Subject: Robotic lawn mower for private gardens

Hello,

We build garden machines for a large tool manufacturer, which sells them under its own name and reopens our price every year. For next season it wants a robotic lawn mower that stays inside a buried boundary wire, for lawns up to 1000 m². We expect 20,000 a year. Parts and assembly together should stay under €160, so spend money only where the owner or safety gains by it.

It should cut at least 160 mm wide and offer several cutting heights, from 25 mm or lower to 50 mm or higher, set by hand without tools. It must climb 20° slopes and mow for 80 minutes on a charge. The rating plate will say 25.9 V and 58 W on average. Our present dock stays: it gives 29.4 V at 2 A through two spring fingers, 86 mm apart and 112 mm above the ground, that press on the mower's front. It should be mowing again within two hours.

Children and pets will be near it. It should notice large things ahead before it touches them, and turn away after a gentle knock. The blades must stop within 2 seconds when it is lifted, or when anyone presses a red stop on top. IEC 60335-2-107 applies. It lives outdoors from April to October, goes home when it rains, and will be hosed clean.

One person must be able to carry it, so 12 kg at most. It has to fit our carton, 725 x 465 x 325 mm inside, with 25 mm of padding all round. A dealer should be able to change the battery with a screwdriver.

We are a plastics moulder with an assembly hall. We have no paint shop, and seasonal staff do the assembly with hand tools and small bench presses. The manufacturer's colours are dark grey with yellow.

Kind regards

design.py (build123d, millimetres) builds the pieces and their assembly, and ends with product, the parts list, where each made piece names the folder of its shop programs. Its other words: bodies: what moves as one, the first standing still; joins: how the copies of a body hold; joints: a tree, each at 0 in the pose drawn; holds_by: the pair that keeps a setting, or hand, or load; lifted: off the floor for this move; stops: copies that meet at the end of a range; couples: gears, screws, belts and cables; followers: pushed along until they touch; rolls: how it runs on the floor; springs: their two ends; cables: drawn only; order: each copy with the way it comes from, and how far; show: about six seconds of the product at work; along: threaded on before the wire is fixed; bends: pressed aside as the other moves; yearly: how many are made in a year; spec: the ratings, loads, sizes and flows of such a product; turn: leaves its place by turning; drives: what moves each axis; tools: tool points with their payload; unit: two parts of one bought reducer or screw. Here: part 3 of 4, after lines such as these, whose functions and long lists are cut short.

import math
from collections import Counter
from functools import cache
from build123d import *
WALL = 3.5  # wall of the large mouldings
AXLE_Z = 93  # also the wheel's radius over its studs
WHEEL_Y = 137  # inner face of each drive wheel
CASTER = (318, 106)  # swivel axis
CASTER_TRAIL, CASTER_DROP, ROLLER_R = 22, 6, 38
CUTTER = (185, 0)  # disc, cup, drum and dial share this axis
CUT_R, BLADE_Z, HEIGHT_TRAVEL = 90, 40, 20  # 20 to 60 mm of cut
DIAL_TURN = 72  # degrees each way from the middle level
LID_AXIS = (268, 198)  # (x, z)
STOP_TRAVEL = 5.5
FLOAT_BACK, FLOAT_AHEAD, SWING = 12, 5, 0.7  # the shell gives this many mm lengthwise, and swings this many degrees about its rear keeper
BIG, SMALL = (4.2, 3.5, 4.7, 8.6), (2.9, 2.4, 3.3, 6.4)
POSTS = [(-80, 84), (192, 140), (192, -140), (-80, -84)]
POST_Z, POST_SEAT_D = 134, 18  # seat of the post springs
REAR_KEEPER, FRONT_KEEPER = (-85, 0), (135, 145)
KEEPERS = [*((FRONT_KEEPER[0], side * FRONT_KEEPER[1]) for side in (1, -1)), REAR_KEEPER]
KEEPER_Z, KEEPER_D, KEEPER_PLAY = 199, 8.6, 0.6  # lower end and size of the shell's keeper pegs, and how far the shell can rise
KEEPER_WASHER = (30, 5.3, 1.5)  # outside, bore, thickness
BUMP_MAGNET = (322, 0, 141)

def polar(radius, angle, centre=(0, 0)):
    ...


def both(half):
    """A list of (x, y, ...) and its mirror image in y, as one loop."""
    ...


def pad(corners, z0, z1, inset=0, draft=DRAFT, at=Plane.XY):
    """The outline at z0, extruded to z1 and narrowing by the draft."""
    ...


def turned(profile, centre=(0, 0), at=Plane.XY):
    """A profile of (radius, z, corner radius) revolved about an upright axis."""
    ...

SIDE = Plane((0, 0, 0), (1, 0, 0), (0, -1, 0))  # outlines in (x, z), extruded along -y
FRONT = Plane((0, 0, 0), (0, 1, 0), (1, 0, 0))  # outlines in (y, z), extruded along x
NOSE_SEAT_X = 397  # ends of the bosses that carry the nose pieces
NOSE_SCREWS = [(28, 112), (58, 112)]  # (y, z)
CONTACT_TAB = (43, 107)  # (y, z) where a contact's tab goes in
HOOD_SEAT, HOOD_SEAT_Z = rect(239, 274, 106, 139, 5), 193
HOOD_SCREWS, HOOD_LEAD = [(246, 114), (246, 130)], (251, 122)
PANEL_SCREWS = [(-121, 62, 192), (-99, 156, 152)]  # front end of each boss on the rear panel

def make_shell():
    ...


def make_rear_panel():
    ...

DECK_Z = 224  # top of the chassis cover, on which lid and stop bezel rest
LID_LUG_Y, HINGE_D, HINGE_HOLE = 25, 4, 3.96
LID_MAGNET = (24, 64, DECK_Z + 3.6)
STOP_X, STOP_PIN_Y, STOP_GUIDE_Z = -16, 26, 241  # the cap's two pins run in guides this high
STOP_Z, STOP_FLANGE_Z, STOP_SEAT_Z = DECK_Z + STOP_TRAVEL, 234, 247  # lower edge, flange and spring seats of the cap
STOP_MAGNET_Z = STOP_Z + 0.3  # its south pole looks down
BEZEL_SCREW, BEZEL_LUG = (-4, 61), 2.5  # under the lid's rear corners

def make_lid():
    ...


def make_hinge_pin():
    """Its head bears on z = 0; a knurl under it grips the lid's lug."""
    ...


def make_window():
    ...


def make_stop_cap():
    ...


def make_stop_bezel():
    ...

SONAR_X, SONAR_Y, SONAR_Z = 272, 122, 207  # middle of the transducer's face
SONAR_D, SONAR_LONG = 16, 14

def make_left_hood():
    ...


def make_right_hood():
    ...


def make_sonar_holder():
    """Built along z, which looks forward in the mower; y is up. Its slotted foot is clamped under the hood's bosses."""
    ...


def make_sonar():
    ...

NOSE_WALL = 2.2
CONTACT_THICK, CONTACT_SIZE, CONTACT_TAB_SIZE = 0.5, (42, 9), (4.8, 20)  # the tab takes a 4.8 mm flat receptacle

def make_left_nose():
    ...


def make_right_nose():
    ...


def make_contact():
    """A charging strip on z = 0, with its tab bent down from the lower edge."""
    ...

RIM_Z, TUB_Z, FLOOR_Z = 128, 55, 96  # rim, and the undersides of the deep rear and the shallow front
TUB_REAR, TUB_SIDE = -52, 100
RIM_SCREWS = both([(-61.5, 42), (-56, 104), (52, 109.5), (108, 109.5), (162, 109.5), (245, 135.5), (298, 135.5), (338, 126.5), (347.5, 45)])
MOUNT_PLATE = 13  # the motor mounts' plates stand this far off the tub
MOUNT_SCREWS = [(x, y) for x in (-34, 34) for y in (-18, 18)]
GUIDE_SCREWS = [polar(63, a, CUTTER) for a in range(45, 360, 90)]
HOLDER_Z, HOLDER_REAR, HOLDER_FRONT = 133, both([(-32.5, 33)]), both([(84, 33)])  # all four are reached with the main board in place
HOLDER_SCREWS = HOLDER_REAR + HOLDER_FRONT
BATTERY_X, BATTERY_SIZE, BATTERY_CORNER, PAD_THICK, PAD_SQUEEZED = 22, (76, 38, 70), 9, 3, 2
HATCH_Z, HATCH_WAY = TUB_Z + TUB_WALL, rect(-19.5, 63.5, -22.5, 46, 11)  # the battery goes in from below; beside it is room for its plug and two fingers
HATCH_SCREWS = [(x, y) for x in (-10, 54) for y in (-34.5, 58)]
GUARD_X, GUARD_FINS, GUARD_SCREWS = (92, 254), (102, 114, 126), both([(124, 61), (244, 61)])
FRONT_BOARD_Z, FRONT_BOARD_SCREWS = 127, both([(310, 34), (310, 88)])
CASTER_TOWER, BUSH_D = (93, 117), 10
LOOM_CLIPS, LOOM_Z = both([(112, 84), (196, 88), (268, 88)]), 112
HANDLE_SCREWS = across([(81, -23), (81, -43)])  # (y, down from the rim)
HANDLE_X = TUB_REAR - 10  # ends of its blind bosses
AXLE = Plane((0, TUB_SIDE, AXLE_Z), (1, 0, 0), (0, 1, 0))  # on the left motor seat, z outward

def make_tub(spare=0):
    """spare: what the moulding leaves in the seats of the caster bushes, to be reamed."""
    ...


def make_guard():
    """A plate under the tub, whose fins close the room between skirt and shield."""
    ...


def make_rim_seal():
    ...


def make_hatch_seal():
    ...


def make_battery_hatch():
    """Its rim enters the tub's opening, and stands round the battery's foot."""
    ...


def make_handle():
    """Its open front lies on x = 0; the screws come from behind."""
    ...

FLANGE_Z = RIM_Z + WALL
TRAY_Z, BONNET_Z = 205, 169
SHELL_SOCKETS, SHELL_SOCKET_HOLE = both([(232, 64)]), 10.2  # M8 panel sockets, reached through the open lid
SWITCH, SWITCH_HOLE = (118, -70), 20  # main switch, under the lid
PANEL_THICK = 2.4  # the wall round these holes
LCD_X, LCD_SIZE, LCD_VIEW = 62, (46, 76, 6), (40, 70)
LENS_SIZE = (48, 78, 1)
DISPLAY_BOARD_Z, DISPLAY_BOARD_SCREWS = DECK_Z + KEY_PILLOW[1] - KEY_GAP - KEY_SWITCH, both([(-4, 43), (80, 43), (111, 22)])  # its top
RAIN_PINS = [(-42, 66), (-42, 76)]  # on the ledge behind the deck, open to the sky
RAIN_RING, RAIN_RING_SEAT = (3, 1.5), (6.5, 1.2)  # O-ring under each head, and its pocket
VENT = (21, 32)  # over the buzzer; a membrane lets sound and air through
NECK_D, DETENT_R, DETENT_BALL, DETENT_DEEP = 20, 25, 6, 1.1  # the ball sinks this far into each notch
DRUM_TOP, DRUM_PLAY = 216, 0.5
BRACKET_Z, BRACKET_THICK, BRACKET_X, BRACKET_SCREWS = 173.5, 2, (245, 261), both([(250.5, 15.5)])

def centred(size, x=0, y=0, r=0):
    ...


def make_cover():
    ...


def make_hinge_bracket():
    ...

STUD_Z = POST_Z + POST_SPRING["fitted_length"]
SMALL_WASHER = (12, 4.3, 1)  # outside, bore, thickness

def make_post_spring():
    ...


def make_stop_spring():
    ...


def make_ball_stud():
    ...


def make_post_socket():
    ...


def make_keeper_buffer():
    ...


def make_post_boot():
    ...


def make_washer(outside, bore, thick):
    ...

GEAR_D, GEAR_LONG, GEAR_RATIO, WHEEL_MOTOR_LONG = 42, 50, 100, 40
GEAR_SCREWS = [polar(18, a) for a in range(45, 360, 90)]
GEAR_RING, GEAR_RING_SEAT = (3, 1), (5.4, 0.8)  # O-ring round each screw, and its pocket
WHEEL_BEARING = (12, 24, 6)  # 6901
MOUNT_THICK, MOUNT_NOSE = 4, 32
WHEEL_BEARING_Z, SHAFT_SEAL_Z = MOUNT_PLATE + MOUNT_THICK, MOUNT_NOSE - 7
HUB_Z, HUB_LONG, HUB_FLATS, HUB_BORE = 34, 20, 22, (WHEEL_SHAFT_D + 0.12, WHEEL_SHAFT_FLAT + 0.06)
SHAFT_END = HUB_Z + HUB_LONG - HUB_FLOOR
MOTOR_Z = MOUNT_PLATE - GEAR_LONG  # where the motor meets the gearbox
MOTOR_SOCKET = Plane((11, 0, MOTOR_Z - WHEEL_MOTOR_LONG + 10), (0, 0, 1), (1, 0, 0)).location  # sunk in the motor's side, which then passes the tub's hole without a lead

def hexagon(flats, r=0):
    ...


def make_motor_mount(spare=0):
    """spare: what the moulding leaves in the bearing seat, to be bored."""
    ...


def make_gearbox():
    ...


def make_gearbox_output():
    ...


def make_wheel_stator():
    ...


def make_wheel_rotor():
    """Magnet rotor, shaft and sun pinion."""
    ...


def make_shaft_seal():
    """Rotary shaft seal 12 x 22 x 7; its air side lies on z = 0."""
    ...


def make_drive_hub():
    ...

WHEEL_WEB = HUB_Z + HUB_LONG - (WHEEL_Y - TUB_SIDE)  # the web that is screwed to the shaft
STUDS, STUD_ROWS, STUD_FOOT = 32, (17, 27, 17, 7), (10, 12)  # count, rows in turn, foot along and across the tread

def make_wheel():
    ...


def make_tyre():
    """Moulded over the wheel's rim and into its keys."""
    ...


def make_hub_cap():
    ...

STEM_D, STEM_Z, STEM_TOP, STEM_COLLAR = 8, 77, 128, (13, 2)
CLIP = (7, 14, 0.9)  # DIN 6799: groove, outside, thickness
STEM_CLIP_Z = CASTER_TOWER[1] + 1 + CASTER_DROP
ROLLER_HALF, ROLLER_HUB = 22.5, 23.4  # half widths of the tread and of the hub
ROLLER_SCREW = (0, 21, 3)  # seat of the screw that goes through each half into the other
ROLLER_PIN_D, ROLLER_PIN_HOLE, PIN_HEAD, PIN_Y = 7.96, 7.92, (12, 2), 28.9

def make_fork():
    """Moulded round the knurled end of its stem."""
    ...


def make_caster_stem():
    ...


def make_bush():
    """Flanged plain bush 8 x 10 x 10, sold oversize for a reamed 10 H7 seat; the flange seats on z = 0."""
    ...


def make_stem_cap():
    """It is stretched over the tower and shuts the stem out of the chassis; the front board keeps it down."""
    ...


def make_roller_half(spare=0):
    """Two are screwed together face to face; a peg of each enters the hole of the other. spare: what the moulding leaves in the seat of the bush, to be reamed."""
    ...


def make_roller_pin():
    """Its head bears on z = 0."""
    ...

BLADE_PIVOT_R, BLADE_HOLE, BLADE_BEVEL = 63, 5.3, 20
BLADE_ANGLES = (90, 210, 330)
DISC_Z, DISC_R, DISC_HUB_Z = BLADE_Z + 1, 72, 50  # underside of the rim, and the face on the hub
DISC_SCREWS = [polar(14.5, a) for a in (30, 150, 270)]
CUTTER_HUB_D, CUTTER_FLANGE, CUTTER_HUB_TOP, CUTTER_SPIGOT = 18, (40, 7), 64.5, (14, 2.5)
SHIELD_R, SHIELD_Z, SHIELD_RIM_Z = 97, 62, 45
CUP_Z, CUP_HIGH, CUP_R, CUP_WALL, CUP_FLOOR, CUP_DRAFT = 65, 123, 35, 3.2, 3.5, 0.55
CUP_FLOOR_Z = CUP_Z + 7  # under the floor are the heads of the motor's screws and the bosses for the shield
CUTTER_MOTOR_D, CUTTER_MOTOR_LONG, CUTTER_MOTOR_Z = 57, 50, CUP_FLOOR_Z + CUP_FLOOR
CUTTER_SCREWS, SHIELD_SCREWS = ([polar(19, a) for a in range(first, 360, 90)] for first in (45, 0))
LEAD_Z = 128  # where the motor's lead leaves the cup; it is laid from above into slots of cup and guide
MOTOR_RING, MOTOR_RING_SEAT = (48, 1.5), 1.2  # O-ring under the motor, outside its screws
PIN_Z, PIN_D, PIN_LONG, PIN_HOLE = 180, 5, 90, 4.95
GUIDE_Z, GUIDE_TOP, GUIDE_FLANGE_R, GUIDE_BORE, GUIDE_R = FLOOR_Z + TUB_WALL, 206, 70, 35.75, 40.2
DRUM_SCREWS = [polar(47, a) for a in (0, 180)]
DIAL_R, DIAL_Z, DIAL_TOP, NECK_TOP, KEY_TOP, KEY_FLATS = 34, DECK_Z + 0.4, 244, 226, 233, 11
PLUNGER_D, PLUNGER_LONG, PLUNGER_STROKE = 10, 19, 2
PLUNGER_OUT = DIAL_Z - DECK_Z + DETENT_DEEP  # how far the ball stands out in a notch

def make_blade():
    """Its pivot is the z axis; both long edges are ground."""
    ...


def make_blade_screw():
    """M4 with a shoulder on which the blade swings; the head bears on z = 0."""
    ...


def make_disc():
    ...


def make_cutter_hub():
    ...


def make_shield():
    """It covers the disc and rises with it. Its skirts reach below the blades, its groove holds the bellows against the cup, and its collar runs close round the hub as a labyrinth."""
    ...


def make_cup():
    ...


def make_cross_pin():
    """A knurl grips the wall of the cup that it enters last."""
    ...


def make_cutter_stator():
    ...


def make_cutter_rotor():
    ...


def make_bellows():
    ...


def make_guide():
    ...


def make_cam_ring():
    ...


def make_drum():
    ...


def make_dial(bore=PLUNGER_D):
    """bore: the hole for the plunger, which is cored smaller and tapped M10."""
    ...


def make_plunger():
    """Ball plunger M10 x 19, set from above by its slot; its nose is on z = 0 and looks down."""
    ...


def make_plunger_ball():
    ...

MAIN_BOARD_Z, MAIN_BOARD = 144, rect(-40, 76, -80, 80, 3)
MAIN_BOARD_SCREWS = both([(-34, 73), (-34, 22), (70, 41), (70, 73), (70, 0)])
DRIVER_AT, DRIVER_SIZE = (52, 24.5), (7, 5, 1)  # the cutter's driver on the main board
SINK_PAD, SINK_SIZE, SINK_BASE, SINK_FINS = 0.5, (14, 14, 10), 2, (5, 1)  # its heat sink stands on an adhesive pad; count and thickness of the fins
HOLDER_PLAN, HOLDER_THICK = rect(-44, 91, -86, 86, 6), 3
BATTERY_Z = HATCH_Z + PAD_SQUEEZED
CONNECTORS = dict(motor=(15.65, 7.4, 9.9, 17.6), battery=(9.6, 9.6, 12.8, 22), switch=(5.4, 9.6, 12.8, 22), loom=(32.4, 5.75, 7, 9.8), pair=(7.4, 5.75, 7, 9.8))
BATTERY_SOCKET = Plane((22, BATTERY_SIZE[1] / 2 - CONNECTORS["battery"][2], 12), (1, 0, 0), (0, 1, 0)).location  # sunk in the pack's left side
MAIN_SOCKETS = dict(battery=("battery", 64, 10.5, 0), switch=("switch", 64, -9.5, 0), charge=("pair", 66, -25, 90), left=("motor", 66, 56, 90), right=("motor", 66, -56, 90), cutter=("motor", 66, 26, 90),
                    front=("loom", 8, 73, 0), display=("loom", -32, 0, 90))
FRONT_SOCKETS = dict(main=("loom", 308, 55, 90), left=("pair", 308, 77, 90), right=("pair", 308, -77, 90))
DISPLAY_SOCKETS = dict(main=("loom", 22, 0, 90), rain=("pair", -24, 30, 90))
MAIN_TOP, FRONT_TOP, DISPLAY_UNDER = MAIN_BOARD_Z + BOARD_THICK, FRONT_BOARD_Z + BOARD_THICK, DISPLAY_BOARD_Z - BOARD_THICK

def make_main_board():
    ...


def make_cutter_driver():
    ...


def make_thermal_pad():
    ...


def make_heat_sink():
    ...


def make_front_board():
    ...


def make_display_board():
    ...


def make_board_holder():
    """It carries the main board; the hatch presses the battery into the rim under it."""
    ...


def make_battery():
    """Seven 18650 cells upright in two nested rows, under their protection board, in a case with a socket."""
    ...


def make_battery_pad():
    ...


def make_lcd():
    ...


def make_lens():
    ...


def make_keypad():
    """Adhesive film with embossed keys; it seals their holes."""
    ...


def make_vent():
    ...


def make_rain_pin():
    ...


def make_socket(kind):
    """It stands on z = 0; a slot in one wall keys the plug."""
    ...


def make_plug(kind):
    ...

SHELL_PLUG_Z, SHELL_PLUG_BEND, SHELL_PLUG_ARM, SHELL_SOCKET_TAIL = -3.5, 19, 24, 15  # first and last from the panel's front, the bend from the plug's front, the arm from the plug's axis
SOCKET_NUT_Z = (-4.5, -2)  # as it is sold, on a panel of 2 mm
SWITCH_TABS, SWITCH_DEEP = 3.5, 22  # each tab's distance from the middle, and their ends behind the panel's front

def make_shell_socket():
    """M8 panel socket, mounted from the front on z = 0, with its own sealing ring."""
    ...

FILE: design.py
def make_socket_nut():
    with BuildPart() as nut:
        with BuildSketch(Plane.XY.offset(SOCKET_NUT_Z[0])):
            RegularPolygon(6, 6, major_radius=False)
            Circle(5.04, mode=Mode.SUBTRACT)
        extrude(amount=SOCKET_NUT_Z[1] - SOCKET_NUT_Z[0])
    return nut.part


def make_shell_plug():
    """Angled M8 plug; the front of its threaded ring lies on z = 0, and its leads leave along x."""
    r = 6.25
    with BuildPart() as plug:
        add(turned([(2.8, 0), (3.6, 0), (4, 0.4), (4, 6.5), (5, 6.5), (5, 11), (r, 11), (r, SHELL_PLUG_BEND + r, 3), (0, SHELL_PLUG_BEND + r), (0, 7), (2.8, 7)]))
        add(turned([(0, 0), (r - 0.5, 0), (r - 0.5, SHELL_PLUG_ARM - 10), (r - 1.8, SHELL_PLUG_ARM), (0, SHELL_PLUG_ARM)], (0, SHELL_PLUG_BEND), FRONT))
    return plug.part


def make_switch():
    """Round rocker switch for a 20 mm hole, with the boot that covers its rocker and seals its bezel; the panel's front is z = 0."""
    r = SWITCH_HOLE / 2 - 0.15
    wing = [(r - 1, -0.8), (r + 0.1, -0.8), (r + 0.1, -PANEL_THICK), (r + 0.9, -PANEL_THICK - 0.4), (r - 0.2, -13), (r - 1, -13)]
    with BuildPart() as switch:
        add(turned([(0, -14), (r, -14), (r, 0), (12.5, 0), (12.5, 3, 1), (9.5, 3), (8.5, 7, 2), (0, 7)]))
        add([Rot(0, 0, a) * pad(wing, -2.5, 2.5, draft=0, at=SIDE) for a in (0, 180)])
        add([pad(centred((4.8, 0.8), 0, y), -14, -SWITCH_DEEP, draft=0) for y in (-SWITCH_TABS, SWITCH_TABS)])
    return switch.part


# ---------------------------------------------------------------- standard parts
PAN_HEADS = {4.2: (8, 3.5), 2.9: (5.5, 2.4)}  # thread: head, its height
BUTTON_HEADS = {4: (7.6, 2.2, 2.5), 6: (10.5, 3.3, 4)}  # thread: head, its height, key


def make_tapping_screw(d, length):
    head, high = PAN_HEADS[d]
    with BuildPart() as screw:
        add(turned([(0, high), (head * 0.325, high), (head / 2, high * 0.58), (head / 2, 0), (d / 2, 0), (d / 2, 0.8 * d - length), (0.1 * d, -length), (0, -length)]))
        add([pad(centred(size), high, high * 0.45, draft=0) for size in ((d, d / 4), (d / 4, d))], mode=Mode.SUBTRACT)
    return screw.part


def make_button_screw(d, length):
    head, high, key = BUTTON_HEADS[d]
    with BuildPart() as screw:
        add(turned([(0, high), (key * 0.62, high), (head * 0.455, high * 0.4), (head / 2, high * 0.15), (head / 2, 0), (d / 2, 0), (d / 2, 0.5 - length), (d / 2 - 0.5, -length), (0, -length)]))
        add(pad(hexagon(key), high, high * 0.4, draft=0), mode=Mode.SUBTRACT)
    return screw.part


def make_gear_screw():
    """ISO 4762 M3 x 10."""
    with BuildPart() as screw:
        add(turned([(0, 3), (2.5, 3), (2.75, 2.7), (2.75, 0), (1.5, 0), (1.5, -9.65), (1.15, -10), (0, -10)]))
        add(pad(hexagon(2.5), 3, 1.35, draft=0), mode=Mode.SUBTRACT)
    return screw.part


def make_magnet(d, high):
    with BuildPart() as magnet:
        Cylinder(d / 2, high, align=(Align.CENTER, Align.CENTER, Align.MIN))
        chamfer(magnet.edges().filter_by(GeomType.CIRCLE), 0.15)
    return magnet.part


def make_o_ring(bore, cord):
    with BuildPart() as ring:
        Torus((bore + cord) / 2, cord / 2)
    return ring.part


def make_inner_ring(bearing):
    bore, outside, wide = bearing
    return make_washer(bore + 0.32 * (outside - bore), bore, wide)


def make_outer_ring(bearing):
    bore, outside, wide = bearing
    return make_washer(outside, bore + 0.32 * (outside - bore) + 0.6, wide)


def make_clip():
    groove, outside, thick = CLIP
    with BuildPart() as clip:
        add(make_washer(outside, groove, thick))
        add(pad([(0, 2.9), (2.4, 2.9), (8, 5.6), (8, -5.6), (2.4, -2.9), (0, -2.9)], 0, thick, draft=0), mode=Mode.SUBTRACT)
    return clip.part


def make_insert():
    """Brass insert M4 x 6, knurled outside; the disc is moulded round it."""
    with BuildPart() as insert:
        add(turned([(2, 0), (2.5, 0), (2.5, -6), (2, -6)]))
    return insert.part


# ---------------------------------------------------------------- where the copies stand
FLIP = Rot(180, 0, 0)
FORWARD = Rot(0, 90, 0)  # turns a piece's z toward +x
AXLES = [AXLE.location, Rot(0, 0, 180) * AXLE.location]  # left, right
SHAFTS = [axle * Rot(0, 0, turn) for axle, turn in zip(AXLES, (3 * 360 / STUDS, 4 * 360 / STUDS))]
STATORS = [axle * Rot(0, 0, turn) for axle, turn in zip(AXLES, (-45, -135))]  # their sockets look up and ahead
WHEELS = [shaft * Pos(0, 0, WHEEL_Y - TUB_SIDE) for shaft in SHAFTS]
CASTERS = [Pos(*p) for p in both([CASTER])]
ROLLERS = [Pos(x - CASTER_TRAIL, y, ROLLER_R) * Rot(-90 * math.copysign(1, y), 0, 0) for x, y in both([CASTER])]  # z looks outward
ROLLER_SIDES = [roller * side for roller in ROLLERS for side in (Pos(), FLIP)]
HUB = Pos(*CUTTER)
PIVOTS = [HUB * Rot(0, 0, a) * Pos(BLADE_PIVOT_R, 0, 0) for a in BLADE_ANGLES]
SONARS = [Plane((x, y, SONAR_Z), (0, 1, 0), (1, 0, 0)).location for x, y in both([(SONAR_X, SONAR_Y)])]
CONTACTS = [Plane((NOSE_SEAT_X + NOSE_WALL, side * CONTACT_TAB[0], NOSE_SCREWS[0][1]), (0, 1, 0), (1, 0, 0)).location for side in (1, -1)]
DETENT = HUB * Pos(DETENT_R, 0, DIAL_Z)
HANDLE = Pos(HANDLE_X, 0, RIM_Z)
BATTERY = Pos(BATTERY_X, 0, BATTERY_Z)
WHEEL_WASHER = (18, 6.4, 1.6)


def sockets(kind):
    boards = (MAIN_SOCKETS, Pos(0, 0, MAIN_TOP), Pos()), (FRONT_SOCKETS, Pos(0, 0, FRONT_TOP), Pos()), (DISPLAY_SOCKETS, Pos(0, 0, DISPLAY_UNDER), FLIP)
    return [face * Pos(x, y) * Rot(0, 0, angle) * side for table, face, side in boards for its_kind, x, y, angle in table.values() if its_kind == kind]


def at(points, z, turn=Pos()):
    return [Pos(x, y, z) * turn for x, y in points]


if __name__ == "__main__":
    long_screw, short_screw, small_screw = make_tapping_screw(BIG[0], 16), make_tapping_screw(BIG[0], 13), make_tapping_screw(SMALL[0], 9.5)
    clip, bush, small_magnet = make_clip(), make_bush(), make_magnet(6, 3)

    def copies(piece, places):
        return [place * piece for place in places]

    assembly = Compound(children=[
        Pos() * make_tub(),  # Tub-1
        Pos() * make_rim_seal(),  # Rim seal-1
        Pos() * make_cover(),  # Cover-1
        *copies(long_screw, at(RIM_SCREWS, FLANGE_Z)),  # Rim screw
        HANDLE * make_handle(),  # Handle-1
        *copies(short_screw, [HANDLE * Pos(-WALL, y, z) * FORWARD * FLIP for y, z in HANDLE_SCREWS]),  # Handle screw
        Pos() * make_guard(),  # Guard-1
        *copies(short_screw, at(GUARD_SCREWS, FLOOR_Z - WALL, FLIP)),  # Guard screw

        *copies(make_motor_mount(), AXLES),  # Motor mount
        *copies(make_o_ring(46, 2), [axle * Pos(0, 0, 0.8) for axle in AXLES]),  # Mount ring
        *copies(long_screw, [axle * place for axle in AXLES for place in at(MOUNT_SCREWS, MOUNT_PLATE + MOUNT_THICK)]),  # Mount screw
        *copies(make_gearbox(), AXLES),  # Gearbox
        *copies(make_gearbox_output(), SHAFTS),  # Gearbox output
        *copies(make_wheel_stator(), STATORS),  # Wheel stator
        *copies(make_wheel_rotor(), AXLES),  # Wheel rotor
        *copies(make_gear_screw(), [axle * place for axle in AXLES for place in at(GEAR_SCREWS, MOUNT_PLATE + MOUNT_THICK)]),  # Gear screw
        *copies(make_o_ring(*GEAR_RING), [axle * place for axle in AXLES for place in at(GEAR_SCREWS, MOUNT_PLATE + GEAR_RING_SEAT[1] / 2)]),  # Gear ring
        *copies(make_outer_ring(WHEEL_BEARING), [axle * Pos(0, 0, WHEEL_BEARING_Z) for axle in AXLES]),  # Wheel bearing outer
        *copies(make_inner_ring(WHEEL_BEARING), [axle * Pos(0, 0, WHEEL_BEARING_Z) for axle in AXLES]),  # Wheel bearing inner
        *copies(make_shaft_seal(), [axle * Pos(0, 0, MOUNT_NOSE) * FLIP for axle in AXLES]),  # Shaft seal
        *copies(make_drive_hub(), [shaft * Pos(0, 0, HUB_Z) for shaft in SHAFTS]),  # Drive hub
        *copies(make_wheel(), WHEELS),  # Wheel
        *copies(make_tyre(), WHEELS),  # Tyre
        *copies(make_washer(*WHEEL_WASHER), [wheel * Pos(0, 0, WHEEL_WEB + 4) for wheel in WHEELS]),  # Wheel washer
        *copies(make_button_screw(6, 16), [wheel * Pos(0, 0, WHEEL_WEB + 4 + WHEEL_WASHER[2]) for wheel in WHEELS]),  # Wheel screw
        *copies(make_hub_cap(), WHEELS),  # Hub cap

        *copies(bush, at(both([CASTER]), CASTER_TOWER[1]) + at(both([CASTER]), CASTER_TOWER[0], FLIP)),  # Stem bush
        *copies(make_fork(), CASTERS),  # Fork
        *copies(make_caster_stem(), CASTERS),  # Caster stem
        *copies(clip, at(both([CASTER]), STEM_CLIP_Z + 0.03)),  # Stem clip
        *copies(small_magnet, at(both([CASTER]), STEM_TOP)),  # Lift magnet
        *copies(make_stem_cap(), CASTERS),  # Stem cap
        *copies(make_roller_half(), ROLLER_SIDES),  # Roller half
        *copies(small_screw, [side * Pos(*ROLLER_SCREW) for side in ROLLER_SIDES]),  # Roller screw
        *copies(bush, [side * Pos(0, 0, ROLLER_HUB) for side in ROLLER_SIDES]),  # Roller bush
        *copies(make_roller_pin(), [roller * Pos(0, 0, PIN_Y) for roller in ROLLERS]),  # Roller pin

        *copies(clip, [roller * Pos(0, 0, -PIN_Y - 0.12 - CLIP[2]) for roller in ROLLERS]),  # Roller clip

        HUB * make_bellows(),  # Bellows-1
        HUB * make_guide(),  # Guide-1
        *copies(short_screw, at(GUIDE_SCREWS, GUIDE_Z + 3.6)),  # Guide screw
        HUB * make_cam_ring(),  # Cam ring-1
        HUB * make_drum(),  # Drum-1
        *copies(small_screw, [HUB * place for place in at(DRUM_SCREWS, DRUM_TOP)]),  # Drum screw
        HUB * Pos(0, 0, DECK_Z - 1.3) * make_o_ring(NECK_D, 2),  # Neck ring-1
        HUB * make_dial(),  # Dial-1
        HUB * Pos(0, 0, KEY_TOP + 3) * short_screw,  # Dial screw-1
        DETENT * make_plunger(),  # Plunger-1
        DETENT * make_plunger_ball(),  # Plunger ball-1
        HUB * make_cup(),  # Cup-1
        HUB * Pos(0, 0, PIN_Z) * Rot(-90, 0, 0) * make_cross_pin(),  # Cross pin-1
        HUB * Pos(0, 0, CUTTER_MOTOR_Z - MOTOR_RING_SEAT / 2) * make_o_ring(*MOTOR_RING),  # Motor ring-1
        HUB * make_cutter_stator(),  # Cutter stator-1
        HUB * make_cutter_rotor(),  # Cutter rotor-1
        *copies(make_button_screw(4, 10), [HUB * place for place in at(CUTTER_SCREWS, CUP_FLOOR_Z, FLIP)]),  # Cutter screw
        HUB * make_shield(),  # Shield-1
        *copies(short_screw, [HUB * place for place in at(SHIELD_SCREWS, SHIELD_Z, FLIP)]),  # Shield screw
        HUB * make_cutter_hub(),  # Cutter hub-1
        HUB * Pos(0, 0, DISC_HUB_Z - CUTTER_SPIGOT[1]) * FLIP * make_washer(*SMALL_WASHER),  # Hub washer-1
        HUB * Pos(0, 0, DISC_HUB_Z - CUTTER_SPIGOT[1] - SMALL_WASHER[2]) * FLIP * make_button_screw(4, 10),  # Hub screw-1
        HUB * make_disc(),  # Disc-1
        *copies(make_button_screw(4, 10), [HUB * place for place in at(DISC_SCREWS, DISC_HUB_Z - 3.4, FLIP)]),  # Disc screw
        *copies(make_insert(), [pivot * Pos(0, 0, DISC_Z) * FLIP for pivot in PIVOTS]),  # Blade insert
        *copies(make_blade(), [pivot * Pos(0, 0, BLADE_Z) for pivot in PIVOTS]),  # Blade
        *copies(make_blade_screw(), [pivot * Pos(0, 0, BLADE_Z) * FLIP for pivot in PIVOTS]),  # Blade screw

        BATTERY * make_battery(),  # Battery-1
        *copies(make_battery_pad(), [Pos(BATTERY_X, 0, HATCH_Z), Pos(BATTERY_X, 0, HOLDER_Z - PAD_THICK)]),  # Battery pad
        Pos() * make_battery_hatch(),  # Battery hatch-1
        Pos() * make_hatch_seal(),  # Hatch seal-1
        *copies(short_screw, at(HATCH_SCREWS, TUB_Z, FLIP)),  # Hatch screw
        Pos() * make_board_holder(),  # Board holder-1
        *copies(short_screw, at(HOLDER_SCREWS, HOLDER_Z + HOLDER_THICK)),  # Holder screw
        Pos(0, 0, MAIN_BOARD_Z) * make_main_board(),  # Main board-1
        *copies(small_screw, at(MAIN_BOARD_SCREWS, MAIN_TOP)),  # Main board screw
        Pos(*DRIVER_AT, MAIN_TOP) * make_cutter_driver(),  # Cutter driver-1
        Pos(*DRIVER_AT, MAIN_TOP + DRIVER_SIZE[2]) * make_thermal_pad(),  # Thermal pad-1
        Pos(*DRIVER_AT, MAIN_TOP + DRIVER_SIZE[2] + SINK_PAD) * make_heat_sink(),  # Heat sink-1
        Pos(0, 0, FRONT_BOARD_Z) * make_front_board(),  # Front board-1
        *copies(small_screw, at(FRONT_BOARD_SCREWS, FRONT_TOP)),  # Front board screw
        Pos(0, 0, DISPLAY_UNDER) * make_display_board(),  # Display board-1
        *copies(small_screw, at(DISPLAY_BOARD_SCREWS, DISPLAY_UNDER, FLIP)),  # Display board screw
        *copies(make_socket("motor"), sockets("motor")),  # Motor socket
        *copies(make_plug("motor"), sockets("motor") + [stator * MOTOR_SOCKET for stator in STATORS]),  # Motor plug
        *copies(make_socket("battery"), sockets("battery")),  # Battery socket
        *copies(make_plug("battery"), sockets("battery") + [BATTERY * BATTERY_SOCKET]),  # Battery plug
        *copies(make_socket("switch"), sockets("switch")),  # Switch socket
        *copies(make_plug("switch"), sockets("switch")),  # Switch plug
        *copies(make_socket("loom"), sockets("loom")),  # Loom socket
        *copies(make_plug("loom"), sockets("loom")),  # Loom plug
        *copies(make_socket("pair"), sockets("pair")),  # Pair socket
        *copies(make_plug("pair"), sockets("pair")),  # Pair plug
        Pos(LCD_X, 0, DISPLAY_BOARD_Z) * make_lcd(),  # LCD-1
        Pos(LCD_X, 0, DECK_Z - LENS_SIZE[2]) * make_lens(),  # Lens-1
        Pos(0, 0, DECK_Z) * make_keypad(),  # Keypad-1
        Pos(*VENT, DECK_Z) * make_vent(),  # Vent-1
        *copies(make_rain_pin(), at(RAIN_PINS, TRAY_Z)),  # Rain pin
        *copies(make_o_ring(*RAIN_RING), at(RAIN_PINS, TRAY_Z - RAIN_RING_SEAT[1] / 2)),  # Rain ring
        Pos(*SWITCH, DECK_Z) * make_switch(),  # Main switch-1
        *copies(make_shell_socket(), at(SHELL_SOCKETS, BONNET_Z)),  # Shell socket
        *copies(make_socket_nut(), at(SHELL_SOCKETS, BONNET_Z - PANEL_THICK - SOCKET_NUT_Z[1])),  # Socket nut
        *copies(make_shell_plug(), [Pos(x, y, BONNET_Z + SHELL_PLUG_Z) * Rot(0, 0, math.copysign(90, y)) for x, y in SHELL_SOCKETS]),  # Shell plug

        Pos() * make_stop_bezel(),  # Stop bezel-1
        *copies(small_screw, at(both([BEZEL_SCREW]), DECK_Z + BEZEL_LUG)),  # Bezel screw
        Pos() * make_stop_cap(),  # Stop cap-1
        Pos(STOP_X, 0, STOP_MAGNET_Z) * make_magnet(8, 3),  # Stop magnet-1
        *copies(make_stop_spring(), at(both([(STOP_X, STOP_PIN_Y)]), DECK_Z)),  # Stop spring
        Pos() * make_hinge_bracket(),  # Hinge bracket-1
        *copies(short_screw, at(BRACKET_SCREWS, BRACKET_Z + BRACKET_THICK)),  # Bracket screw
        Pos() * make_lid(),  # Lid-1
        Pos() * make_window(),  # Window-1
        *copies(small_magnet, [Pos(*LID_MAGNET), Pos(*LID_MAGNET) * Pos(0, 0, -3.3)]),  # Lid magnet
        Pos(LID_AXIS[0], LID_LUG_Y + 3.9, LID_AXIS[1]) * Rot(-90, 0, 0) * make_hinge_pin(),  # Hinge pin-1

        *copies(make_post_spring(), at(POSTS, POST_Z)),  # Post spring
        *copies(make_post_boot(), at(POSTS, 0)),  # Post boot
        *copies(make_ball_stud(), at(POSTS, 0)),  # Ball stud
        *copies(make_post_socket(), at(POSTS, 0)),  # Post socket
        *copies(make_keeper_buffer(), at(KEEPERS, 0)),  # Keeper buffer
        *copies(make_washer(*KEEPER_WASHER), at(KEEPERS, KEEPER_Z, FLIP)),  # Keeper washer
        *copies(short_screw, at(KEEPERS, KEEPER_Z - KEEPER_WASHER[2], FLIP)),  # Keeper screw
        Pos() * make_shell(),  # Shell-1
        Pos(*BUMP_MAGNET) * make_magnet(10, 3),  # Bump magnet-1
        Pos() * make_rear_panel(),  # Rear panel-1
        *copies(short_screw, [Pos(x + 2.48, y, z) * FORWARD for x, y, z in both(PANEL_SCREWS)]),  # Panel screw
        Pos() * make_left_hood(),  # Left hood-1
        Pos() * make_right_hood(),  # Right hood-1
        *copies(make_sonar_holder(), SONARS),  # Sonar holder
        *copies(make_sonar(), SONARS),  # Sonar
        *copies(long_screw, at(both(HOOD_SCREWS), HOOD_SEAT_Z - WALL, FLIP)),  # Hood screw
        Pos() * make_left_nose(),  # Left nose-1
        Pos() * make_right_nose(),  # Right nose-1
        *copies(make_contact(), CONTACTS),  # Contact
        *copies(small_screw, [Pos(NOSE_SEAT_X + NOSE_WALL + CONTACT_THICK, side * y, z) * FORWARD for side in (1, -1) for y, z in NOSE_SCREWS]),  # Nose screw
    ])


# ---------------------------------------------------------------- cables
def cable(d, corners, finish="black rubber"):
    """A lead through corners (x, y, z), or (x, y, z, body) off the chassis, that bends at 3.2 diameters."""
    points, bodies = [Vector(*c[:3]) for c in corners], [c[3] if len(c) > 3 else "chassis" for c in corners]
    ways = [(b - a).normalized() for a, b in zip(points, points[1:])]
    through = [(bodies[0], points[0], ways[0])]
    for body, p, a, b in zip(bodies[1:], points[1:], ways, ways[1:]):
        reach = 3.2 * d * math.tan(math.radians(a.get_angle(b)) / 2)
        through += [(body, p - a * reach, a), (body, p + b * reach, b)]
    through.append((bodies[-1], points[-1], ways[-1]))
    return {"d": d, "finish": finish, "through": [[body, list(p), list(way)] for body, p, way in through]}


def into(table, name, face, over, pole=0):
    """The last two corners of a lead: over its plug, and on it."""
    kind, x, y, _ = table[name]
    return [(x, y + 1.25 * pole, over), (x, y + 1.25 * pole, face + math.copysign(CONNECTORS[kind][3], over - face))]


def mirrored(corners, side):
    return [(x, side * y, *rest) for x, y, *rest in corners]


RISER_X, ARCH_Z = 100, 184  # the power leads rise ahead of the board holder and arch over into their plugs
WHEEL_PLUG, BATTERY_PLUG = (tuple((socket * Pos(0, 0, CONNECTORS[kind][3])).position) for socket, kind in ((STATORS[0] * MOTOR_SOCKET, "motor"), (BATTERY * BATTERY_SOCKET, "battery")))
WHEEL_LEAD = [WHEEL_PLUG, (29, WHEEL_PLUG[1], 122), (RISER_X, 56, 122), (RISER_X, 56, ARCH_Z)]
BATTERY_LEAD = [BATTERY_PLUG, (BATTERY_PLUG[0], 45, BATTERY_PLUG[2]), (BATTERY_PLUG[0], 45, 113), (RISER_X, 45, 113), (RISER_X, 45, ARCH_Z)]
CUTTER_LEAD = [(CUTTER[0] - 12, 0, CUTTER_MOTOR_Z + CUTTER_MOTOR_LONG, "cutter"), (CUTTER[0] - 24, 0, LEAD_Z, "cutter"), (CUTTER[0] - 60, 0, LEAD_Z, "cutter"), (118, 44, 138), (112, 52, ARCH_Z + 10), (88, 26, ARCH_Z + 12)]
FRONT_LOOM = [(93, 84, 172), (93, 84, LOOM_Z), (196, 88, LOOM_Z), (286, 88, LOOM_Z), (286, 88, 153)]
# On each side the sonar's lead and the contact's wire end in one M8 plug. Inside, the leads to the cover are long enough to lift it 100 mm.
(PLUG_X, PLUG_Y), PLUG_Z, TAIL_Z = SHELL_SOCKETS[0], BONNET_Z + SHELL_PLUG_Z + SHELL_PLUG_BEND, BONNET_Z - SHELL_SOCKET_TAIL
SONAR_LEAD = [(SONAR_X - SONAR_LONG, SONAR_Y, SONAR_Z, "shell"), (*HOOD_LEAD, SONAR_Z, "shell"), (*HOOD_LEAD, 176, "shell"), (246, 146, 176), (PLUG_X - 1.1, 146, PLUG_Z), (PLUG_X - 1.1, PLUG_Y + SHELL_PLUG_ARM, PLUG_Z)]
CONTACT_LEAD = [(NOSE_SEAT_X + NOSE_WALL - CONTACT_TAB_SIZE[1], *CONTACT_TAB, "shell"), (365, *CONTACT_TAB, "shell"), (365, 43, 140, "shell"), (330, 46, 162, "shell"), (296, 66, 175), (285, 108, 175),
                (250, 108, 178), (PLUG_X + 1.1, 108, PLUG_Z), (PLUG_X + 1.1, PLUG_Y + SHELL_PLUG_ARM, PLUG_Z)]
ECHO_LEAD = [(PLUG_X + 1.1, PLUG_Y, TAIL_Z), (PLUG_X + 1.1, PLUG_Y, 132), (262, 36, 132), (278, 60, 159), (296, 77, 159)]
CHARGE_LEAD = [(PLUG_X - 1.1, PLUG_Y, TAIL_Z), (PLUG_X - 1.1, PLUG_Y, LOOM_Z + 4), (212, 88, LOOM_Z + 4), (196, 88, LOOM_Z + 4), (101, 84, LOOM_Z + 4), (101, 84, 150), (84, 42, 156)]
CHARGE_Y = MAIN_SOCKETS["charge"][2]
SWITCH_Z, (TO_Y, FROM_Y) = DECK_Z - SWITCH_DEEP, (SWITCH[1] + SWITCH_TABS, SWITCH[1] - SWITCH_TABS)
TO_SWITCH = [(SWITCH[0], TO_Y, SWITCH_Z), (SWITCH[0], TO_Y, 135), (112, -36, 135), (110, -20, 186)]
FROM_SWITCH = [(SWITCH[0], FROM_Y, SWITCH_Z), (SWITCH[0], FROM_Y, 150), (136, FROM_Y, 150), (134, -60, 192)]


# ---------------------------------------------------------------- product
GREY, YELLOW, RED, BLACK, WHEEL_GREY = "#38393b plastic", "#f6b219 plastic", "#cc1a20 plastic", "#1b1b1c plastic", "#505255 plastic"
GEAR_MOTOR = "brushless planetary gear motor 42 mm, 24 V 20 W, 4500 rpm, gearbox 100:1, with Hall sensors and a Micro-Fit socket"
CUTTER_MOTOR = "brushless motor 57 mm, 24 V 65 W, 3600 rpm, with Hall sensors, sealed front"
PLUNGER = "ball plunger M10 x 19, slot, stainless, 20 to 40 N"
PANEL_SOCKET = "circular connector M8 A, 3 pins, panel, front mount, 60 V, 3 A"
LID_OPEN = 90
UP, DOWN, AHEAD, BEHIND, LEFT, RIGHT = [0, 0, 1], [0, 0, -1], [1, 0, 0], [-1, 0, 0], [0, 1, 0], [0, -1, 0]
SIDES = (1, "left", LEFT, RIGHT), (2, "right", RIGHT, LEFT)  # copy, name, outward, inward


def made(folder, material, finish, **more):
    return {"folder": folder, "material": material, "finish": finish, **more}


def bought(name, material, finish, grams, **more):
    return {"bought": name, "material": material, "finish": finish, "grams": grams, **more}


def stainless(name):
    return {"bought": name, "material": "stainless steel 304", "finish": "stainless steel"}


def tapped(d, pitch, points, z0, z1):
    return [{"male": False, "d": d, "pitch": pitch, "from": [*p, z0], "to": [*p, z1]} for p in points]


def threaded(d, pitch, z0, z1):
    return [{"male": True, "d": d, "pitch": pitch, "from": [0, 0, z0], "to": [0, 0, z1]}]


def numbers(name, count, first=1):
    return [f"{name}-{k}" for k in range(first, first + count)]


def share(name, count, n):
    """The copies of a piece that belong to the left (1) or the right (2) side."""
    return numbers(name, count, count * (n - 1) + 1)


def put(names, way, travel):
    return {"put": [names] if isinstance(names, str) else names, "from": way, "travel": travel}


def group(name, first, *steps):
    return {"group": name, "steps": [{"put": [first]}, *steps]}


def caster_steps(n, side, outward, inward):
    (outer_half, inner_half), (outer_screw, inner_screw), (outer_bush, inner_bush) = (share(f"Roller {part}", 2, n) for part in ("half", "screw", "bush"))
    # The fork is moulded round its stem
    return [group(f"{side} roller", outer_half, put(inner_half, inward, 10), put(outer_screw, outward, 35), put(inner_screw, inward, 35), put(outer_bush, outward, 15), put(inner_bush, inward, 15)),
            group(f"{side} caster", f"Fork-{n}", put(f"Caster stem-{n}", UP, 25), put(f"Lift magnet-{n}", UP, 10), put(f"@{side} roller", DOWN, 70), put(f"Roller pin-{n}", outward, 70),
                  put(f"Roller clip-{n}", BEHIND, 20)),
            put(f"@{side} caster", DOWN, 60), put(f"Stem clip-{n}", BEHIND, 14), put(f"Stem cap-{n}", UP, 25)]


def drive_steps(n, side, outward, inward):
    return [group(f"{side} drive", f"Motor mount-{n}", put([f"Wheel bearing outer-{n}", f"Wheel bearing inner-{n}"], inward, 35), put(f"Mount ring-{n}", inward, 12), put(share("Gear ring", 4, n), inward, 25),
                  put([f"{part}-{n}" for part in ("Gearbox", "Gearbox output", "Wheel stator", "Wheel rotor")], inward, 70), put(share("Gear screw", 4, n), outward, 25), put(f"Shaft seal-{n}", outward, 35)),
            put(f"@{side} drive", outward, 100), put(share("Mount screw", 4, n), outward, 25), put(f"Motor plug-{n + 3}", [1, 0, 1], 15)]


def wheel_steps(n, side, outward, inward):
    # The tyre is moulded onto its wheel
    return [group(f"{side} wheel", f"Wheel-{n}", put(f"Tyre-{n}", outward, 50), put(f"Drive hub-{n}", inward, 30)),
            put(f"@{side} wheel", outward, 30), put(f"Wheel washer-{n}", outward, 30), put(f"Wheel screw-{n}", outward, 45), put(f"Hub cap-{n}", outward, 15)]


def hood_steps(n, side, outward, inward):
    return [group(f"{side} sonar", f"Sonar holder-{n}", put(f"Sonar-{n}", AHEAD, 20)), put(f"@{side} sonar", UP, 40), put(f"{side.capitalize()} hood-1", UP, 50), put(share("Hood screw", 2, n), DOWN, 20),
            put(f"{side.capitalize()} nose-1", AHEAD, 30), put(f"Contact-{n}", AHEAD, 35), put(share("Nose screw", 2, n), AHEAD, 20)]


def each_side(steps):
    return [step for side in SIDES for step in steps(*side)]


MAIN_PLUGS, FRONT_PLUGS, DISPLAY_PLUGS = ["Motor-1", "Motor-2", "Motor-3", "Battery-1", "Switch-1", "Loom-1", "Loom-2", "Pair-1"], ["Loom-3", "Pair-2", "Pair-3"], ["Loom-4", "Pair-4"]


def halves(part, connectors):
    return [name.replace("-", f" {part}-") for name in connectors]


product = {
    "name": "Robot lawn mower",
    "yearly": 20000,
    "pieces": {
        "Tub": made("tub", "PA6-GF30", BLACK),
        "Rim seal": made("rim_seal", "silicone", "grey rubber"),
        "Cover": made("cover", "PA6-GF30", BLACK),
        "Handle": made("handle", "PA6-GF30", BLACK),
        "Motor mount": made("motor_mount", "PA6-GF30", BLACK),
        "Drive hub": made("drive_hub", "sintered stainless steel", "stainless steel"),
        "Wheel": made("wheel", "PA6-GF30", WHEEL_GREY),
        "Tyre": made("tyre", "TPU", "black rubber"),
        "Hub cap": made("hub_cap", "PP", WHEEL_GREY),
        "Fork": made("fork", "PA6-GF30", BLACK),
        "Caster stem": made("caster_stem", "stainless steel 304", "stainless steel"),
        "Stem cap": made("stem_cap", "rubber EPDM", "black rubber"),
        "Roller half": made("roller_half", "PA6-GF30", BLACK),
        "Roller pin": made("roller_pin", "stainless steel 304", "stainless steel"),
        "Bellows": made("bellows", "rubber EPDM", "black rubber"),
        "Guide": made("guide", "PA6-GF30", BLACK),
        "Cam ring": made("cam_ring", "acetal (POM)", "white plastic"),
        "Drum": made("drum", "acetal (POM)", "white plastic"),
        "Dial": made("dial", "ASA", YELLOW, threads=tapped(PLUNGER_D, 1.5, [(DETENT_R, 0)], DIAL_TOP, DIAL_Z)),
        "Cup": made("cup", "PA6-GF30", BLACK),
        "Cross pin": made("cross_pin", "stainless steel 304", "stainless steel"),
        "Shield": made("shield", "PA6-GF30", BLACK),
        "Cutter hub": made("cutter_hub", "aluminium 6061-T6", "aluminium"),
        "Disc": made("disc", "PA6-GF30", BLACK),
        "Blade": made("blade", "stainless steel 420", "stainless steel"),
        "Blade screw": made("blade_screw", "stainless steel 304", "stainless steel", threads=threaded(4, 0.7, -1.8, -7)),
        "Battery pad": made("battery_pad", "foam", "black rubber"),
        "Battery hatch": made("battery_hatch", "PA6-GF30", BLACK),
        "Hatch seal": made("hatch_seal", "silicone", "grey rubber"),
        "Board holder": made("board_holder", "PA6-GF30 V0", BLACK),
        "Main board": made("main_board", "FR4", "green plastic"),
        "Front board": made("front_board", "FR4", "green plastic"),
        "Display board": made("display_board", "FR4", "green plastic"),
        "Lens": made("lens", "PC", "clear"),
        "Keypad": made("keypad", "PET", "dark grey plastic"),
        "Rain pin": made("rain_pin", "stainless steel 304", "stainless steel"),
        "Hinge bracket": made("hinge_bracket", "stainless steel 304", "stainless steel"),
        "Hinge pin": made("hinge_pin", "stainless steel 304", "stainless steel"),
        "Guard": made("guard", "PA6-GF30", BLACK),
        "Stop bezel": made("stop_bezel", "ASA", BLACK),
        "Stop cap": made("stop_cap", "ASA", RED),
        "Stop spring": made("stop_spring", "stainless steel 304", "stainless steel"),
        "Lid": made("lid", "ASA", YELLOW),
        "Window": made("window", "PC", "#26282b plastic"),
        "Post spring": made("post_spring", "stainless steel 304", "stainless steel"),
        "Post boot": made("post_boot", "rubber EPDM", "black rubber"),
        "Ball stud": made("ball_stud", "acetal (POM)", "white plastic"),
        "Post socket": made("post_socket", "rubber EPDM", "black rubber"),
        "Keeper buffer": made("keeper_buffer", "rubber EPDM", "black rubber"),
        "Shell": made("shell", "ASA", GREY),
        "Rear panel": made("rear_panel", "ASA", GREY),
        "Left hood": made("left_hood", "ASA", YELLOW),
        "Right hood": made("right_hood", "ASA", YELLOW),
        "Sonar holder": made("sonar_holder", "ASA", BLACK),
        "Left nose": made("left_nose", "ASA", YELLOW),
        "Right nose": made("right_nose", "ASA", YELLOW),
        "Contact": made("contact", "brass C260", "nickel"),

        "Gearbox": bought(GEAR_MOTOR, "steel", "steel", 210, threads=tapped(3, 0.5, GEAR_SCREWS, MOUNT_PLATE, MOUNT_PLATE - 8)),
        "Gearbox output": bought(GEAR_MOTOR, "steel", "steel", 230, threads=tapped(6, 1, [(0, 0)], SHAFT_END, SHAFT_END - 16)),
        "Wheel stator": bought(GEAR_MOTOR, "steel", "blackened steel", 260),
        "Wheel rotor": bought(GEAR_MOTOR, "steel", "steel", 85),
        "Cutter stator": bought(CUTTER_MOTOR, "steel", "blackened steel", 470, threads=tapped(4, 0.7, CUTTER_SCREWS, CUTTER_MOTOR_Z, CUTTER_MOTOR_Z + 8)),
        "Cutter rotor": bought(CUTTER_MOTOR, "steel", "steel", 160, threads=tapped(4, 0.7, [(0, 0)], DISC_HUB_Z - 2, DISC_HUB_Z + 9)),
        "Battery": bought("lithium-ion battery pack 7S 18650, 25.9 V 3.5 Ah, 10 A, with protection board, thermistor and Mini-Fit socket", "lithium-ion cells", "#2a5caa plastic", 420),
        "Sonar": bought("sealed ultrasonic transducer 16 mm, 40 kHz", "aluminium", "black paint", 5),
        "LCD": bought("graphic LCD 128 x 64 with backlight, 3.3 V, I2C, 76 x 46", "glass", "#6f7f6a plastic", 30),
        "Cutter driver": bought("brushless motor driver chip MCT8316ZT, VQFN-40 7 x 5, 2.3 W", "epoxy on a copper frame", BLACK, 0.1),
        "Thermal pad": bought("thermal pad 7 x 5 x 0.5, adhesive on both faces", "silicone", "grey rubber", 0.04),
        "Heat sink": bought("stick-on heat sink 14 x 14 x 10, five fins", "aluminium 6061-T6", "aluminium", 2.6),
        "Vent": bought("adhesive acoustic vent membrane 12 mm, ePTFE on mesh, IP67", "fabric", "white plastic", 0.05),
        "Plunger": bought(PLUNGER, "stainless steel 304", "stainless steel", 8.9, threads=threaded(PLUNGER_D, 1.5, 0, PLUNGER_LONG)),
        "Plunger ball": bought(PLUNGER, "stainless steel 420", "stainless steel", 0.9),
        "Main switch": bought("round rocker switch, hole 20, on-off, 10 A, with sealing boot", "PA6", "black rubber", 7),
        "Shell socket": bought(PANEL_SOCKET, "brass, nickel plated", "nickel", 6.2, threads=threaded(10, 0.75, -12, 0) + tapped(8, 1, [(0, 0)], -4, 3)),
        "Socket nut": bought(PANEL_SOCKET, "brass, nickel plated", "nickel", 1, threads=tapped(10, 0.75, [(0, 0)], *SOCKET_NUT_Z)),
        "Shell plug": bought("angled cable plug M8 A, 3 pins, 60 V, 3 A, with two moulded-on leads", "PA6", BLACK, 6, threads=threaded(8, 1, 0, 6.5)),  # its ring turns on the body
        "Shaft seal": bought("rotary shaft seal 12 x 22 x 7, type AS, nbr", "rubber NBR", "black rubber", 4.1),
        **{name: bought("flanged plain bush 8 x 10 x 10, flange 15, plastic", "filled pa6 with solid lubricant", "dark grey plastic", 0.55) for name in ("Stem bush", "Roller bush")},
        "Keeper washer": bought("penny washer M5, 30 x 1.5, stainless", "stainless steel 304", "stainless steel", 8.1),
        "Hub washer": bought("large washer ISO7093 M4, 12 x 1, stainless", "stainless steel 304", "stainless steel", 0.8),
        "Wheel washer": bought("large washer ISO7093 M6, 18 x 1.6, stainless", "stainless steel 304", "stainless steel", 2.8),
        "Motor socket": bought("Micro-Fit 3.0 board header, 8 poles, 5 A, solder pins", "PA6 with tinned brass pins", BLACK, 1.6),
        "Motor plug": bought("Micro-Fit 3.0 crimp plug, 8 poles, 5 A", "PA6", BLACK, 1.6),
        "Battery socket": bought("Mini-Fit Plus board header, 4 poles, 13 A, solder pins", "PA6 with tinned brass pins", "white plastic", 2),
        "Battery plug": bought("Mini-Fit Plus crimp plug, 4 poles, 13 A, for 16 AWG", "PA6", "white plastic", 2),
        "Switch socket": bought("Mini-Fit Plus board header, 2 poles, 13 A, solder pins", "PA6 with tinned brass pins", "white plastic", 1.1),
        "Switch plug": bought("Mini-Fit Plus crimp plug, 2 poles, 13 A, for 16 AWG", "PA6", "white plastic", 1.1),
        "Loom socket": bought("JST XH board header, 12 poles, 3 A, solder pins", "PA6 with tinned brass pins", "white plastic", 1.2),
        "Loom plug": bought("JST XH crimp plug, 12 poles, 3 A", "PA6", "white plastic", 1.2),
        "Pair socket": bought("JST XH board header, 2 poles, 3 A, solder pins", "PA6 with tinned brass pins", "white plastic", 0.3),
        "Pair plug": bought("JST XH crimp plug, 2 poles, 3 A", "PA6", "white plastic", 0.3),

        **{name: {"bought": "BEARING 6901"} for name in ("Wheel bearing outer", "Wheel bearing inner")},
        **{name: stainless("TAPPING 4.2x16") for name in ("Rim screw", "Mount screw", "Hood screw")},
        **{name: stainless("TAPPING 4.2x13") for name in ("Handle screw", "Guide screw", "Guard screw", "Bracket screw", "Dial screw", "Holder screw", "Keeper screw", "Panel screw", "Shield screw", "Hatch screw")},
        **{name: stainless("TAPPING 2.9x9.5") for name in ("Drum screw", "Roller screw", "Main board screw", "Front board screw", "Display board screw", "Bezel screw", "Nose screw")},
        # All metric screws and the plunger have a thread-locking patch
        **{name: stainless("ISO7380 M4x10") for name in ("Hub screw", "Disc screw", "Cutter screw")},
        **{name: stainless("DIN6799 7") for name in ("Stem clip", "Roller clip")},
        **{name: {"bought": "MAGNET 6x3"} for name in ("Lift magnet", "Lid magnet")},
        "Gear screw": stainless("ISO4762 M3x10"),
        "Wheel screw": stainless("ISO7380 M6x16"),
        "Blade insert": {"bought": "INSERT M4x6"},
        "Mount ring": {"bought": "ORING 46x2"},
        "Gear ring": {"bought": "ORING 3x1"},
        "Rain ring": {"bought": "ORING 3x1.5"},
        "Motor ring": {"bought": "ORING 48x1.5"},
        "Neck ring": {"bought": "ORING 20x2"},
        "Stop magnet": {"bought": "MAGNET 8x3"},
        "Bump magnet": {"bought": "MAGNET 10x3"},
    },
    "bodies": {
        "chassis": ["Tub-1"],
        **{f"{side} wheel": [f"{part}-{n}" for part in ("Gearbox output", "Wheel bearing inner", "Drive hub", "Wheel", "Tyre", "Wheel washer", "Wheel screw", "Hub cap")] for n, side, *_ in SIDES},
        **{f"{side} rotor": [f"Wheel rotor-{n}"] for n, side, *_ in SIDES},
        **{f"{side} caster": [f"{part}-{n}" for part in ("Fork", "Caster stem", "Stem clip", "Lift magnet", "Roller pin", "Roller clip")] for n, side, *_ in SIDES},
        **{f"{side} roller": share("Roller half", 2, n) + share("Roller screw", 2, n) + share("Roller bush", 2, n) for n, side, *_ in SIDES},
        "dial": ["Cam ring-1", "Drum-1", "Dial-1", "Dial screw-1", "Plunger-1", *numbers("Drum screw", 2)],
        "detent": ["Plunger ball-1"],
        "cutter": ["Cup-1", "Cross pin-1", "Motor ring-1", "Cutter stator-1", "Shield-1", *numbers("Cutter screw", 4), *numbers("Shield screw", 4)],
        "disc": ["Cutter rotor-1", "Cutter hub-1", "Hub washer-1", "Hub screw-1", "Disc-1", *numbers("Disc screw", 3), *numbers("Blade insert", 3), *numbers("Blade screw", 3)],
        **{f"blade {k}": [f"Blade-{k}"] for k in (1, 2, 3)},
        "stop": ["Stop cap-1", "Stop magnet-1"],
        "lid": ["Lid-1", "Window-1", "Lid magnet-1", "Hinge pin-1"],
        "shell": ["Shell-1", "Rear panel-1", "Left hood-1", "Right hood-1", "Left nose-1", "Right nose-1", "Bump magnet-1",
                  *(name for part in ("Keeper buffer", "Keeper washer", "Keeper screw") for name in numbers(part, 3)),
                  *(name for part in ("Sonar holder", "Sonar", "Contact") for name in numbers(part, 2)),
                  *(name for part in ("Ball stud", "Post socket", "Panel screw", "Hood screw", "Nose screw") for name in numbers(part, 4))],
    },
    "joins": [
        *([name, "Tub-1", "press"] for name in numbers("Stem bush", 4)),
        *([name, "Tub-1", "press"] for name in numbers("Stem cap", 2)),
        # The wheel bearings' inner rings are a push fit on the shafts
        *([f"{a}-{n}", f"{b}-{n}", how] for n in (1, 2) for a, b, how in (
            ("Wheel bearing outer", "Motor mount", "press"), ("Wheel bearing inner", "Gearbox output", "press"), ("Shaft seal", "Motor mount", "press"), ("Drive hub", "Wheel", "press"), ("Tyre", "Wheel", "overmould"), ("Hub cap", "Wheel", "snap"),
            ("Fork", "Caster stem", "overmould"), ("Stem clip", "Caster stem", "snap"), ("Lift magnet", "Caster stem", "glue"), ("Roller pin", "Fork", "press"), ("Roller clip", "Roller pin", "snap"), ("Sonar", "Sonar holder", "glue"))),
        *([f"Roller bush-{k}", f"Roller half-{k}", "press"] for k in range(1, 5)),
        *(["Disc-1", name, "overmould"] for name in numbers("Blade insert", 3)),  # the disc is moulded round them
        ["Cross pin-1", "Cup-1", "press"], ["Hinge pin-1", "Lid-1", "press"],
        *([name, "Cover-1", "press"] for name in numbers("Rain pin", 2)),
        ["Main switch-1", "Cover-1", "snap"],
        *([name, "Cover-1", "glue"] for name in ("Lens-1", "Keypad-1", "Vent-1", "Lid magnet-2")),
        *([name, "Battery-1", "glue"] for name in numbers("Battery pad", 2)),
        ["Cutter driver-1", "Main board-1", "solder"], ["Thermal pad-1", "Cutter driver-1", "glue"], ["Heat sink-1", "Thermal pad-1", "glue"],
        ["Window-1", "Lid-1", "glue"], ["Lid magnet-1", "Lid-1", "glue"], ["Stop magnet-1", "Stop cap-1", "glue"], ["Bump magnet-1", "Shell-1", "glue"], ["LCD-1", "Display board-1", "solder"],
        *([name, f"{board} board-1", "solder"] for board, names in (("Main", MAIN_PLUGS), ("Front", FRONT_PLUGS), ("Display", DISPLAY_PLUGS)) for name in halves("socket", names)),
        *([*halves("plug", [name]), *halves("socket", [name]), "press"] for name in MAIN_PLUGS + FRONT_PLUGS + DISPLAY_PLUGS),  # they are pushed in by hand and latch
        ["Motor plug-4", "Wheel stator-1", "press"], ["Motor plug-5", "Wheel stator-2", "press"], ["Battery plug-2", "Battery-1", "press"],
        *([f"Post socket-{k}", "Shell-1", "press"] for k in range(1, 5)),
        *([f"Post boot-{k}", "Cover-1", "press"] for k in range(1, 5)),
        *([f"Ball stud-{k}", f"Post socket-{k}", "snap"] for k in range(1, 5)),
    ],

    "joints": [
        *({"name": f"{side} wheel", "type": "hinge", "on": "chassis", "moves": f"{side} wheel", "at": [0, out[1] * WHEEL_Y, AXLE_Z], "axis": LEFT} for _, side, out, _ in SIDES),
        *({"name": f"{side} rotor", "type": "hinge", "on": "chassis", "moves": f"{side} rotor", "at": [0, out[1] * (TUB_SIDE + MOTOR_Z), AXLE_Z], "axis": LEFT} for _, side, out, _ in SIDES),
        *({"name": f"{side} caster", "type": "turn-slide", "on": "chassis", "moves": f"{side} caster", "at": [CASTER[0], out[1] * CASTER[1], FLOOR_Z], "axis": UP,
           "range": {"slide": [-CASTER_DROP, 0], "turn": [-180, 180]}, "lifted": True, "holds_by": "load"} for _, side, out, _ in SIDES),
        *({"name": f"{side} roller", "type": "hinge", "on": f"{side} caster", "moves": f"{side} roller", "at": [CASTER[0] - CASTER_TRAIL, out[1] * CASTER[1], ROLLER_R], "axis": LEFT} for _, side, out, _ in SIDES),
        {"name": "dial", "type": "hinge", "on": "chassis", "moves": "dial", "at": [*CUTTER, DECK_Z], "axis": UP, "range": [-DIAL_TURN, DIAL_TURN], "holds_by": ["Plunger ball-1", "Cover-1"]},
        {"name": "detent", "type": "slide", "on": "dial", "moves": "detent", "at": [CUTTER[0] + DETENT_R, 0, DIAL_Z], "axis": UP, "range": [PLUNGER_OUT - PLUNGER_STROKE, PLUNGER_OUT]},
        {"name": "height", "type": "slide", "on": "chassis", "moves": "cutter", "at": [*CUTTER, PIN_Z], "axis": UP, "range": [-HEIGHT_TRAVEL, HEIGHT_TRAVEL]},
        {"name": "disc", "type": "hinge", "on": "cutter", "moves": "disc", "at": [*CUTTER, CUTTER_MOTOR_Z], "axis": UP},
        *({"name": f"blade {k}", "type": "hinge", "on": "disc", "moves": f"blade {k}", "at": [*polar(BLADE_PIVOT_R, a, CUTTER), BLADE_Z], "axis": UP} for k, a in enumerate(BLADE_ANGLES, 1)),
        {"name": "stop", "type": "slide", "on": "chassis", "moves": "stop", "at": [STOP_X, 0, STOP_Z], "axis": DOWN, "range": [0, STOP_TRAVEL]},
        {"name": "lid", "type": "hinge", "on": "chassis", "moves": "lid", "at": [LID_AXIS[0], 0, LID_AXIS[1]], "axis": LEFT, "range": [0, LID_OPEN], "holds_by": "hand"},
        # The shell floats on its four springs, and its three pegs run in slots of the cover
        {"name": "bump", "type": "turn-slide", "on": "chassis", "moves": "shell", "at": [*REAR_KEEPER, KEEPER_Z], "axis": AHEAD, "about": UP, "range": {"slide": [-FLOAT_BACK, FLOAT_AHEAD], "turn": [-SWING, SWING]}},
    ],
    "stops": [
        *({"joint": f"{side} caster.slide", "at": at_end, "between": pair_of} for n, side, *_ in SIDES
          for at_end, pair_of in ((0, [f"Caster stem-{n}", f"Stem bush-{n + 2}"]), (-CASTER_DROP, [f"Stem clip-{n}", f"Stem bush-{n}"]))),
        *({"joint": "dial", "at": end, "between": ["Cross pin-1", "Cam ring-1"]} for end in (-DIAL_TURN, DIAL_TURN)),
        {"joint": "stop", "at": 0, "between": ["Stop cap-1", "Stop bezel-1"]},
        {"joint": "stop", "at": STOP_TRAVEL, "between": ["Stop cap-1", "Cover-1"]},
        {"joint": "lid", "at": 0, "between": ["Lid-1", "Cover-1"]},
        {"joint": "lid", "at": LID_OPEN, "between": ["Lid-1", "Hinge bracket-1"]},
        *({"joint": "bump.slide", "at": end, "between": ["Keeper washer-1", "Cover-1"]} for end in (-FLOAT_BACK, FLOAT_AHEAD)),
    ],
    "bends": [[name, "Cover-1"] for name in numbers("Keeper buffer", 3)],
    "couples": [{"follows": f"{side} rotor", "drive": f"{side} wheel", "ratio": GEAR_RATIO, "between": [f"Wheel rotor-{n}", f"Gearbox output-{n}"], "unit": True} for n, side, *_ in SIDES],
    "followers": [{"joint": "height", "between": ["Cross pin-1", "Cam ring-1"], "toward": -1}, {"joint": "detent", "between": ["Plunger ball-1", "Cover-1"], "toward": -1}],
    "springs": [
        *({"copy": f"Stop spring-{k}", "from": ["chassis", [*p, DECK_Z]], "to": ["stop", [*p, STOP_SEAT_Z]]} for k, p in enumerate(both([(STOP_X, STOP_PIN_Y)]), 1)),
        *({"copy": f"Post spring-{k}", "from": ["chassis", [*p, POST_Z]], "to": ["shell", [*p, STUD_Z]]} for k, p in enumerate(POSTS, 1)),
        {"copy": "Bellows-1", "from": ["chassis", [*CUTTER, GUIDE_Z]], "to": ["cutter", [*CUTTER, CUP_Z]]},
        *({"copy": f"Post boot-{k}", "from": ["chassis", [*p, FLANGE_Z]], "to": ["shell", [*p, STUD_Z + 3]]} for k, p in enumerate(POSTS, 1)),
    ],
    "rolls": {"along": AHEAD, "wheels": [*([f"{side} wheel", f"Tyre-{n}"] for n, side, *_ in SIDES), *([f"{side} roller", *share("Roller half", 2, n)] for n, side, *_ in SIDES)], "driven_by": "left wheel"},  # both wheels drive, and steer by their difference
    # A wheel motor gives 0.043 N m (20 W at 4500 rpm); 100:1 at 80% makes 3.4 N m and 45 rpm, or 0.44 m/s. The cutter motor gives 0.055 N m an ampere; its driver carries 3.1 A for long, and is limited to 4.7 A.
    "drives": [
        *({"joint": f"{side} wheel", "by": [f"Wheel stator-{n}", f"Wheel rotor-{n}"], "rated": 3.4, "peak": 7, "speed": 270} for n, side, *_ in SIDES),
        {"joint": "disc", "by": ["Cutter stator-1", "Cutter rotor-1"], "rated": 0.15, "peak": 0.25, "speed": 3600 * 6},
    ],
    "tools": [{"on": "Disc-1", "at": [*CUTTER, BLADE_Z], "payload_kg": 0}],
